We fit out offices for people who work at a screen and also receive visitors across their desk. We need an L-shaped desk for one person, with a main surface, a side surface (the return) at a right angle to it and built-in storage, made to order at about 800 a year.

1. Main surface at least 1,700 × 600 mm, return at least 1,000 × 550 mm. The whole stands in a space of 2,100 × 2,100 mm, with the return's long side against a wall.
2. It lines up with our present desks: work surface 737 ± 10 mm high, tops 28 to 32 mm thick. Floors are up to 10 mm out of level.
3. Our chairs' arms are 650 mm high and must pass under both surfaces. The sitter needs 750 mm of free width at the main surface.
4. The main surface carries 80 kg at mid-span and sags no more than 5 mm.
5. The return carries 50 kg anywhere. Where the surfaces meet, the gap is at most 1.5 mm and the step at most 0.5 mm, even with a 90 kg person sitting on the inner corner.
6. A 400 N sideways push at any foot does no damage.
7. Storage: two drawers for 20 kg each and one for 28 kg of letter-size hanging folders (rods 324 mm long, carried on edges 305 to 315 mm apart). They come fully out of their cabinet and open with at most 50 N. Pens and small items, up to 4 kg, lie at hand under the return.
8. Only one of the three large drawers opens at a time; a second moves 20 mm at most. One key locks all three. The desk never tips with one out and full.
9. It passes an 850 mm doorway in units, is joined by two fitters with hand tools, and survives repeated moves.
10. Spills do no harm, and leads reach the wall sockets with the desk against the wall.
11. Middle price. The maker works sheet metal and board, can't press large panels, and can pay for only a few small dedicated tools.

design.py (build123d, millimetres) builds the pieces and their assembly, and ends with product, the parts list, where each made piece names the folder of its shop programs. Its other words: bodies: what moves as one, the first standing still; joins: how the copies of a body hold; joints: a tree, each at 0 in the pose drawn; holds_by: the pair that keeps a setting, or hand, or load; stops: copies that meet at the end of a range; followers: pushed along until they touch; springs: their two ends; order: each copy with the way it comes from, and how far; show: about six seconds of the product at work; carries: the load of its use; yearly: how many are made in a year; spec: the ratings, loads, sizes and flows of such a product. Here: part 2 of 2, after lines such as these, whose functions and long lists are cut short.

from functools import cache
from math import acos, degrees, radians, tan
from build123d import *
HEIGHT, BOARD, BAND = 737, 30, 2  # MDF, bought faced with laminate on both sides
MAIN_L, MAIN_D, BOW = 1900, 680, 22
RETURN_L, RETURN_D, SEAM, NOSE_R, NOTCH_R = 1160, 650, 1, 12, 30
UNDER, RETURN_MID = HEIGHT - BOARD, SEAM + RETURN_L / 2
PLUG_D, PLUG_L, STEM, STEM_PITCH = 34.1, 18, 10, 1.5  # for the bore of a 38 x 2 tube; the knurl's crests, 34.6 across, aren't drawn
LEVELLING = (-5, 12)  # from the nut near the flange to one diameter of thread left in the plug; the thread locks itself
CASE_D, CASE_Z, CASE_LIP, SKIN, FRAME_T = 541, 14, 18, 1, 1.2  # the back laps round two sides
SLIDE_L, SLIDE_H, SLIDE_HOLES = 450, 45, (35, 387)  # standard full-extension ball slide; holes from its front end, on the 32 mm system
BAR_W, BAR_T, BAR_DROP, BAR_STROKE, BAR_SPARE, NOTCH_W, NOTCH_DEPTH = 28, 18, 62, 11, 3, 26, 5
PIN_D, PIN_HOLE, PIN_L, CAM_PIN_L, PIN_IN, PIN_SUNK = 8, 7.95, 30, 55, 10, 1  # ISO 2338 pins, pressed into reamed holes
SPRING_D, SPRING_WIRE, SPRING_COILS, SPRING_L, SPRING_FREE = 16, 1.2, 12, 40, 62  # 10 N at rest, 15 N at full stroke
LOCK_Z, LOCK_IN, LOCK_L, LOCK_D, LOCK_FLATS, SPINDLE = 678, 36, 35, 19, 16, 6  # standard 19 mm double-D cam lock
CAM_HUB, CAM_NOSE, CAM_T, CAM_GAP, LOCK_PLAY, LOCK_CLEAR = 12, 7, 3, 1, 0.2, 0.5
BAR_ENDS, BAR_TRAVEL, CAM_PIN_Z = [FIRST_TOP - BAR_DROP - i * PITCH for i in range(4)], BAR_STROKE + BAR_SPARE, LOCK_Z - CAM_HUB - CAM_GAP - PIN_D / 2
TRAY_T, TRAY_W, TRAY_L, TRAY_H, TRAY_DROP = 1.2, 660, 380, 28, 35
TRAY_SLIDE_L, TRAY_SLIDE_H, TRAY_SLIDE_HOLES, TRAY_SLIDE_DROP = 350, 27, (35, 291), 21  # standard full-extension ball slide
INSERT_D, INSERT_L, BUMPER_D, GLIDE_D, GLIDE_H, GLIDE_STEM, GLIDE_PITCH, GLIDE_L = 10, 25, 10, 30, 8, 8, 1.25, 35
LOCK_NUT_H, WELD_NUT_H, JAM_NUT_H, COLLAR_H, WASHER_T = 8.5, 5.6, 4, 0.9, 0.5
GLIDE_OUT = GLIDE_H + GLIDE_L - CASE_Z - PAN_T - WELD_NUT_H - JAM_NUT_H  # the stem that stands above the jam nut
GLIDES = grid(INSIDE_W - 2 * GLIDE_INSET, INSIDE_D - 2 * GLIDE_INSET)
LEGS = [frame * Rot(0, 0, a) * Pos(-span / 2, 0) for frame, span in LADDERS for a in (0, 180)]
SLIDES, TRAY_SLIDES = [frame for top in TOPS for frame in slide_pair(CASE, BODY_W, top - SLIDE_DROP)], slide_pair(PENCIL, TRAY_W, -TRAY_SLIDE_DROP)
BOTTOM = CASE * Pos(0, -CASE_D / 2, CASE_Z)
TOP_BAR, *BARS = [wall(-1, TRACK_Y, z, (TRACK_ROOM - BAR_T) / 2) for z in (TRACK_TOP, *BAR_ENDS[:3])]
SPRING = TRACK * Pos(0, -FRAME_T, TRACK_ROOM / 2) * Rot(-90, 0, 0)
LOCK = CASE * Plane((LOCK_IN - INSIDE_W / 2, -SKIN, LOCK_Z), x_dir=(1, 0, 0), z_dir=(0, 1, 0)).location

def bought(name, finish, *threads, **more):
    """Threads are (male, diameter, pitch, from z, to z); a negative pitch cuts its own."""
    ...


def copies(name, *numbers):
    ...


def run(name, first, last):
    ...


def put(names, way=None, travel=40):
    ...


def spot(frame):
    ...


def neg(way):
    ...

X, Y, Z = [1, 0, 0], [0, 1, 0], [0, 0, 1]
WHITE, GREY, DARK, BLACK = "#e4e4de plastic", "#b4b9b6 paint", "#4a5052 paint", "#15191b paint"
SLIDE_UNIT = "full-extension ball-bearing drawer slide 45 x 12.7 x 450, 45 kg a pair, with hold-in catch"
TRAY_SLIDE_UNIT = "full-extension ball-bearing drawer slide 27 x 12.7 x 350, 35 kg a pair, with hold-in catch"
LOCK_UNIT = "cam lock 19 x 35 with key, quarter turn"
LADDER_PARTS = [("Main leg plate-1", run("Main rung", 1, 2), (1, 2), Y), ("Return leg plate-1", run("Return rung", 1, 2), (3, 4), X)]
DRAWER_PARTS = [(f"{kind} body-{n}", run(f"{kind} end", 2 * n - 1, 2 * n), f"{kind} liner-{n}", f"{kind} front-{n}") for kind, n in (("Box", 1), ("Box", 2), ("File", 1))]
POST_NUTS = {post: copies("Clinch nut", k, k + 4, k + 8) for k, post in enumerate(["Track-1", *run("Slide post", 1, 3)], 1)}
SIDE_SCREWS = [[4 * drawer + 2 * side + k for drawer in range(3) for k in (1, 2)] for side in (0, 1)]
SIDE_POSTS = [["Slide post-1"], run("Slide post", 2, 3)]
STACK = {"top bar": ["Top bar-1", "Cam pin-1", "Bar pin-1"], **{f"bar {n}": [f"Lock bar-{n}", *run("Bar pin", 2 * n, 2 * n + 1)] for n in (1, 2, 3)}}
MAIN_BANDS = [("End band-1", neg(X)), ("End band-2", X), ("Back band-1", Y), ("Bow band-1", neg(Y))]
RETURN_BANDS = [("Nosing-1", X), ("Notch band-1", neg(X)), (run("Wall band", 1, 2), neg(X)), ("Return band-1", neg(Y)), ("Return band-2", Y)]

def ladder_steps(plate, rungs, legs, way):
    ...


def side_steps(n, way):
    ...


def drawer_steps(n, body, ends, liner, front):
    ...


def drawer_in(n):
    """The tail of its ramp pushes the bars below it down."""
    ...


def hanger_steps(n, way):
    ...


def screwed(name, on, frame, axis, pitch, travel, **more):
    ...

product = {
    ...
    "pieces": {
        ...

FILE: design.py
        "Weld nut": bought("weld nut DIN 929 M8", GREY, (False, GLIDE_STEM, GLIDE_PITCH, -COLLAR_H, WELD_NUT_H), material="steel"),
        "Glide": bought("levelling glide M8 x 35, nylon base 30, key socket in the stem", "black plastic", (True, GLIDE_STEM, GLIDE_PITCH, GLIDE_H, GLIDE_H + GLIDE_L), material="steel", grams=20),

        **{name: bought(SLIDE_UNIT, "zinc steel", material="steel", grams=270) for name in ("Slide channel", "Slide member")},
        **{name: bought(TRAY_SLIDE_UNIT, "zinc steel", material="steel", grams=150) for name in ("Tray channel", "Tray member")},
        "Lock body": bought(LOCK_UNIT, "chrome", (True, LOCK_D, 1, 0, -LOCK_L), material="zinc"),
        "Lock plug": bought(LOCK_UNIT, "chrome", (False, 4, 0.7, -LOCK_L - CAM_T, 10 - LOCK_L - CAM_T), material="zinc"),
        "Lock nut": bought("cam lock nut M19 x 1", "zinc steel", (False, LOCK_D, 1, 0, 4), material="steel"),
    },
    "bodies": {
        "frame": ["Main top-1"],
        **{f"drawer {n}": [body, *ends, liner, front, f"Pull-{n}", f"Ramp-{n}", *run("Ramp screw", 3 * n - 2, 3 * n), *run("Drawer rivet", 4 * n - 3, 4 * n),
                           *[c for name in ("Bumper", "Pull screw", "Slide member") for c in run(name, 2 * n - 1, 2 * n)]] for n, (body, ends, liner, front) in enumerate(DRAWER_PARTS, 1)},
        **STACK,
        "key": ["Lock plug-1", "Lock cam-1", "Lock washer-1", "Lock screw-1"],
        "pencil drawer": ["Pencil tray-1", "Pencil front-1", "Pull-4", *run("Pull screw", 7, 8), *run("Tray member", 1, 2), *run("Tray rivet", 1, 4)],
        **{f"foot {n}": [f"Foot-{n}", f"Foot stem-{n}", f"Foot nut-{n}"] for n in (1, 2, 3, 4)},
        **{f"{name.lower()} {n}": [f"{name}-{n}"] for name in ("Glide", "Jam nut") for n in (1, 2, 3, 4)},
    },

    "joins": [
        *[[band, "Main top-1", "glue"] for band, _ in MAIN_BANDS],
        *[[band, "Return top-1", "glue"] for band in ["Nosing-1", "Notch band-1", *run("Wall band", 1, 2), *run("Return band", 1, 2)]],
        *[[f"Upright-{n}", other, "weld"] for plate, rungs, legs, _ in LADDER_PARTS for n in legs for other in (plate, *rungs)],  # MIG fillets
        *[[f"Tube plug-{n}", f"Upright-{n}", "press"] for n in (1, 2, 3, 4)],
        *[[part, f"Case side-{n}", "weld"] for n in (1, 2) for part in ["Case back-1", "Bottom-1", "Front rail-1", f"Rail-{n}", *SIDE_POSTS[n - 1]]],  # spot welds
        *[[part, "Case back-1", "weld"] for part in ("Bottom-1", "Rail-3")],  # spot welds
        *[[nut, "Bottom-1", "weld"] for nut in run("Weld nut", 1, 4)],  # projection welds
        *[["Case side-1", stud, "weld"] for stud in run("Track stud", 1, 6)],  # capacitor-discharge welds, placed by the slide posts' jig
        *[[end, body, "weld"] for body, ends, *_ in DRAWER_PARTS for end in ends],  # spot welds
        *[[ends[0], liner, "weld"] for _, ends, liner, _ in DRAWER_PARTS],  # spot welds
        *[[liner, front, "weld"] for *_, liner, front in DRAWER_PARTS],  # TIG tacks along the rear seam, in a jig
        ["Pencil front-1", "Pencil tray-1", "weld"],  # spot welds
        # Clinch nuts are pressed until the sheet flows into a groove in their shank
        *[[nut, post, "press"] for post, nuts in POST_NUTS.items() for nut in nuts],
        *[[nut, f"Hanger-{n}", "press"] for n in (1, 2) for nut in run("Clinch nut", 11 + 2 * n, 12 + 2 * n)],
        *[[pin, bar, "press"] for bar, *pins in STACK.values() for pin in pins],
        *[[bumper, parts[2], "glue"] for n, parts in enumerate(DRAWER_PARTS, 1) for bumper in run("Bumper", 2 * n - 1, 2 * n)],
    ],

    "joints": [
        # A drawer runs to its slides' end stops; with their levers pressed it comes right out
        *[{"name": f"drawer {n}", "type": "slide", "on": "frame", "moves": f"drawer {n}", "at": spot(SLIDES[2 * n - 1]), "axis": Y, "range": [0, SLIDE_L]} for n in (1, 2, 3)],
        # Each bar's place is counted from the bar above, which takes it along
        *[{"name": name, "type": "slide", "on": above, "moves": name, "at": spot(frame * Pos(0, -PIN_IN, BAR_T / 2)), "axis": neg(Z), "range": [0, BAR_TRAVEL]}
          for name, above, frame in zip(STACK, ["frame", *STACK], (TOP_BAR, *BARS))],
        {"name": "key", "type": "hinge", "on": "frame", "moves": "key", "at": spot(LOCK), "axis": Y, "range": [0, 90], "holds_by": ["Lock plug-1", "Lock body-1"]},
        {"name": "pencil drawer", "type": "slide", "on": "frame", "moves": "pencil drawer", "at": spot(TRAY_SLIDES[0]), "axis": X, "range": [0, TRAY_SLIDE_L]},
        # Feet and glides have no outer stop: each range ends with the thread still fully engaged, and past it they screw out
        *[screwed(f"foot {n}", "frame", leg, neg(Z), STEM_PITCH, LEVELLING) for n, leg in enumerate(LEGS, 1)],
        *[screwed(f"glide {n}", "frame", BOTTOM * Pos(*at), neg(Z), GLIDE_PITCH, (GLIDE_H - CASE_Z, GLIDE_OUT), after={f"jam nut {n}": 360 * GLIDE_OUT / GLIDE_PITCH}) for n, at in enumerate(GLIDES, 1)],
        *[screwed(f"jam nut {n}", f"glide {n}", BOTTOM * Pos(*at), Z, GLIDE_PITCH, (0, GLIDE_OUT + JAM_NUT_H + 1), comes_out=True) for n, at in enumerate(GLIDES, 1)],
    ],
    "stops": [{"joint": f"drawer {n}", "at": 0, "between": [f"Bumper-{2 * n}", "Case side-1"]} for n in (1, 2, 3)],
    # Each bar is taken to stay up against the one above; the bars above an open drawer really sink until they rest on its ramp
    "followers": [{"joint": "top bar", "between": ["Cam pin-1", "Lock cam-1"], "toward": -1},
                  *[{"joint": f"bar {n}", "between": [f"Bar pin-{2 * n}", f"Ramp-{n}"], "toward": -1} for n in (1, 2, 3)]],
    "springs": [{"copy": "Bar spring-1", "from": ["frame", spot(SPRING)], "to": ["bar 3", spot(SPRING * Pos(0, 0, SPRING_L))]}],
    "order": [
        *[{"group": f"foot {n}", "steps": [put(f"Foot-{n}"), put(f"Foot stem-{n}", neg(Z), 65), put(f"Foot nut-{n}", Z, 50)]} for n in (1, 2, 3, 4)],
        *[{"group": name, "steps": ladder_steps(*parts)} for name, parts in zip(("main ladder", "return ladder"), LADDER_PARTS)],  # coated before the plugs go in
        *[{"group": name, "steps": [put(bar), put(pins, X)]} for name, (bar, *pins) in STACK.items()],
        {"group": "interlock", "steps": [put("Track-1"), put(POST_NUTS["Track-1"], neg(X)), *[put(f"@{name}", neg(X), 60) for name in STACK], put("Bar spring-1", neg(X))]},
        {"group": "side 1", "steps": [*side_steps(1, X), put(run("Track stud", 1, 6), X)]},
        {"group": "side 2", "steps": side_steps(2, neg(X))},
        {"group": "case", "steps": [  # coated once the last rail is welded in
            put("Bottom-1"), put(run("Weld nut", 1, 4), Z), put("@side 1", neg(X)), put("@side 2", X), put("Front rail-1", Z, 70), put("Case back-1", neg(Y)), put("Rail-3", Z, 70),
            put(run("Glide", 1, 4), neg(Z)), *[{"put": run("Jam nut", n, n + 1), "path": [[0, 0, 30], [x, 0, 0]]} for n, x in ((1, 100), (3, -100))],
            {"put": ["@interlock"], "path": [[100, 0, 0], [0, -100, 0], [0, 0, UNDER]]},
            put(run("Track nut", 1, 6), X), put(["Lock body-1", "Lock plug-1"], Y, 50),
            *[{"put": [name], "path": [[0, -100, 0], [100, 0, 0]]} for name in ("Lock nut-1", "Lock cam-1", "Lock washer-1", "Lock screw-1")],
            put(copies("Slide channel", 1, 3, 5), X), put(copies("Slide channel", 2, 4, 6), neg(X)),
            *[put(copies("Channel screw", *numbers), way) for numbers, way in zip(SIDE_SCREWS, (X, neg(X)))]]},
        *[{"group": f"drawer {n}", "steps": drawer_steps(n, *parts)} for n, parts in enumerate(DRAWER_PARTS, 1)],  # coated once the front is welded on
        {"group": "pencil drawer", "steps": [put("Pencil tray-1"), put("Pencil front-1", X), put("Pull-4", X), put(run("Pull screw", 7, 8), neg(X)),  # coated once the front is welded on
                                             put("Tray member-1", Y, 20), put("Tray member-2", neg(Y), 20), put(run("Tray rivet", 1, 2), neg(Y)), put(run("Tray rivet", 3, 4), Y)]},
        *[{"group": f"hanger {n}", "steps": hanger_steps(n, way)} for n, way in ((1, neg(Y)), (2, Y))],
        {"group": "return", "steps": [
            put("Return top-1"), *[put(*band) for band in RETURN_BANDS], put(run("Insert", 29, 44), neg(Z)),
            put("Return stiffener-1", neg(Z)), put("@hanger 1", neg(Z)), put("@hanger 2", neg(Z)),
            put(run("Wood screw", 25, 38), neg(Z)), put("@return ladder", neg(Z)), put(run("Leg screw", 11, 20), neg(Z))]},
        put("Main top-1"), *[put(*band) for band in MAIN_BANDS], put(run("Insert", 1, 28), neg(Z)),
        put(run("Stiffener", 1, 2), neg(Z)), put(run("Wood screw", 1, 24), neg(Z)),
        put("@main ladder", neg(Z)), put(run("Leg screw", 1, 10), neg(Z)), put("@case", neg(Z)), put(run("Case screw", 1, 8), neg(Z), 90),
        # On site the plates stand out from the main top, their screws a turn slack, as a ledge that the return slides onto
        put(run("Joining plate", 1, 3), neg(Z)), put(run("Seam screw", 1, 6), neg(Z)), put("@return", Y, 250), put(run("Seam screw", 7, 16), neg(Z)),
        put("@pencil drawer", X, TRAY_L + 20), *[drawer_in(n) for n in (1, 2, 3)],
    ],
    "show": [
        {"move": {"key": 90}, "seconds": 0.5}, {"move": {"key": 0}, "seconds": 0.5},
        {"move": {"drawer 1": SLIDE_L}, "seconds": 1}, {"move": {"drawer 1": 0}, "seconds": 1},
        {"move": {"drawer 3": SLIDE_L, "pencil drawer": TRAY_SLIDE_L}, "seconds": 1.5}, {"move": {"drawer 3": 0, "pencil drawer": 0}, "seconds": 1.5},
    ],
    "carries": [{"on": ["Main top-1"], "newtons": 900}, {"on": ["Return top-1"], "newtons": 600},
                {"on": ["Box body-1"], "newtons": 223}, {"on": ["Box body-2"], "newtons": 223}, {"on": ["File body-1"], "newtons": 312}, {"on": ["Pencil tray-1"], "newtons": 50}],
    "spec": {"size": [MAIN_L, MAIN_D + BOW + SEAM + RETURN_L, HEIGHT], "work": [{"drive": "key", "by": "finger", "out": "top bar", "travel": BAR_STROKE}]},
}
product["pieces"]["Tube plug"]["threads"] = [{"male": False, "d": STEM, "pitch": STEM_PITCH, "from": [0, 0, 0], "to": [0, 0, PLUG_L]}]
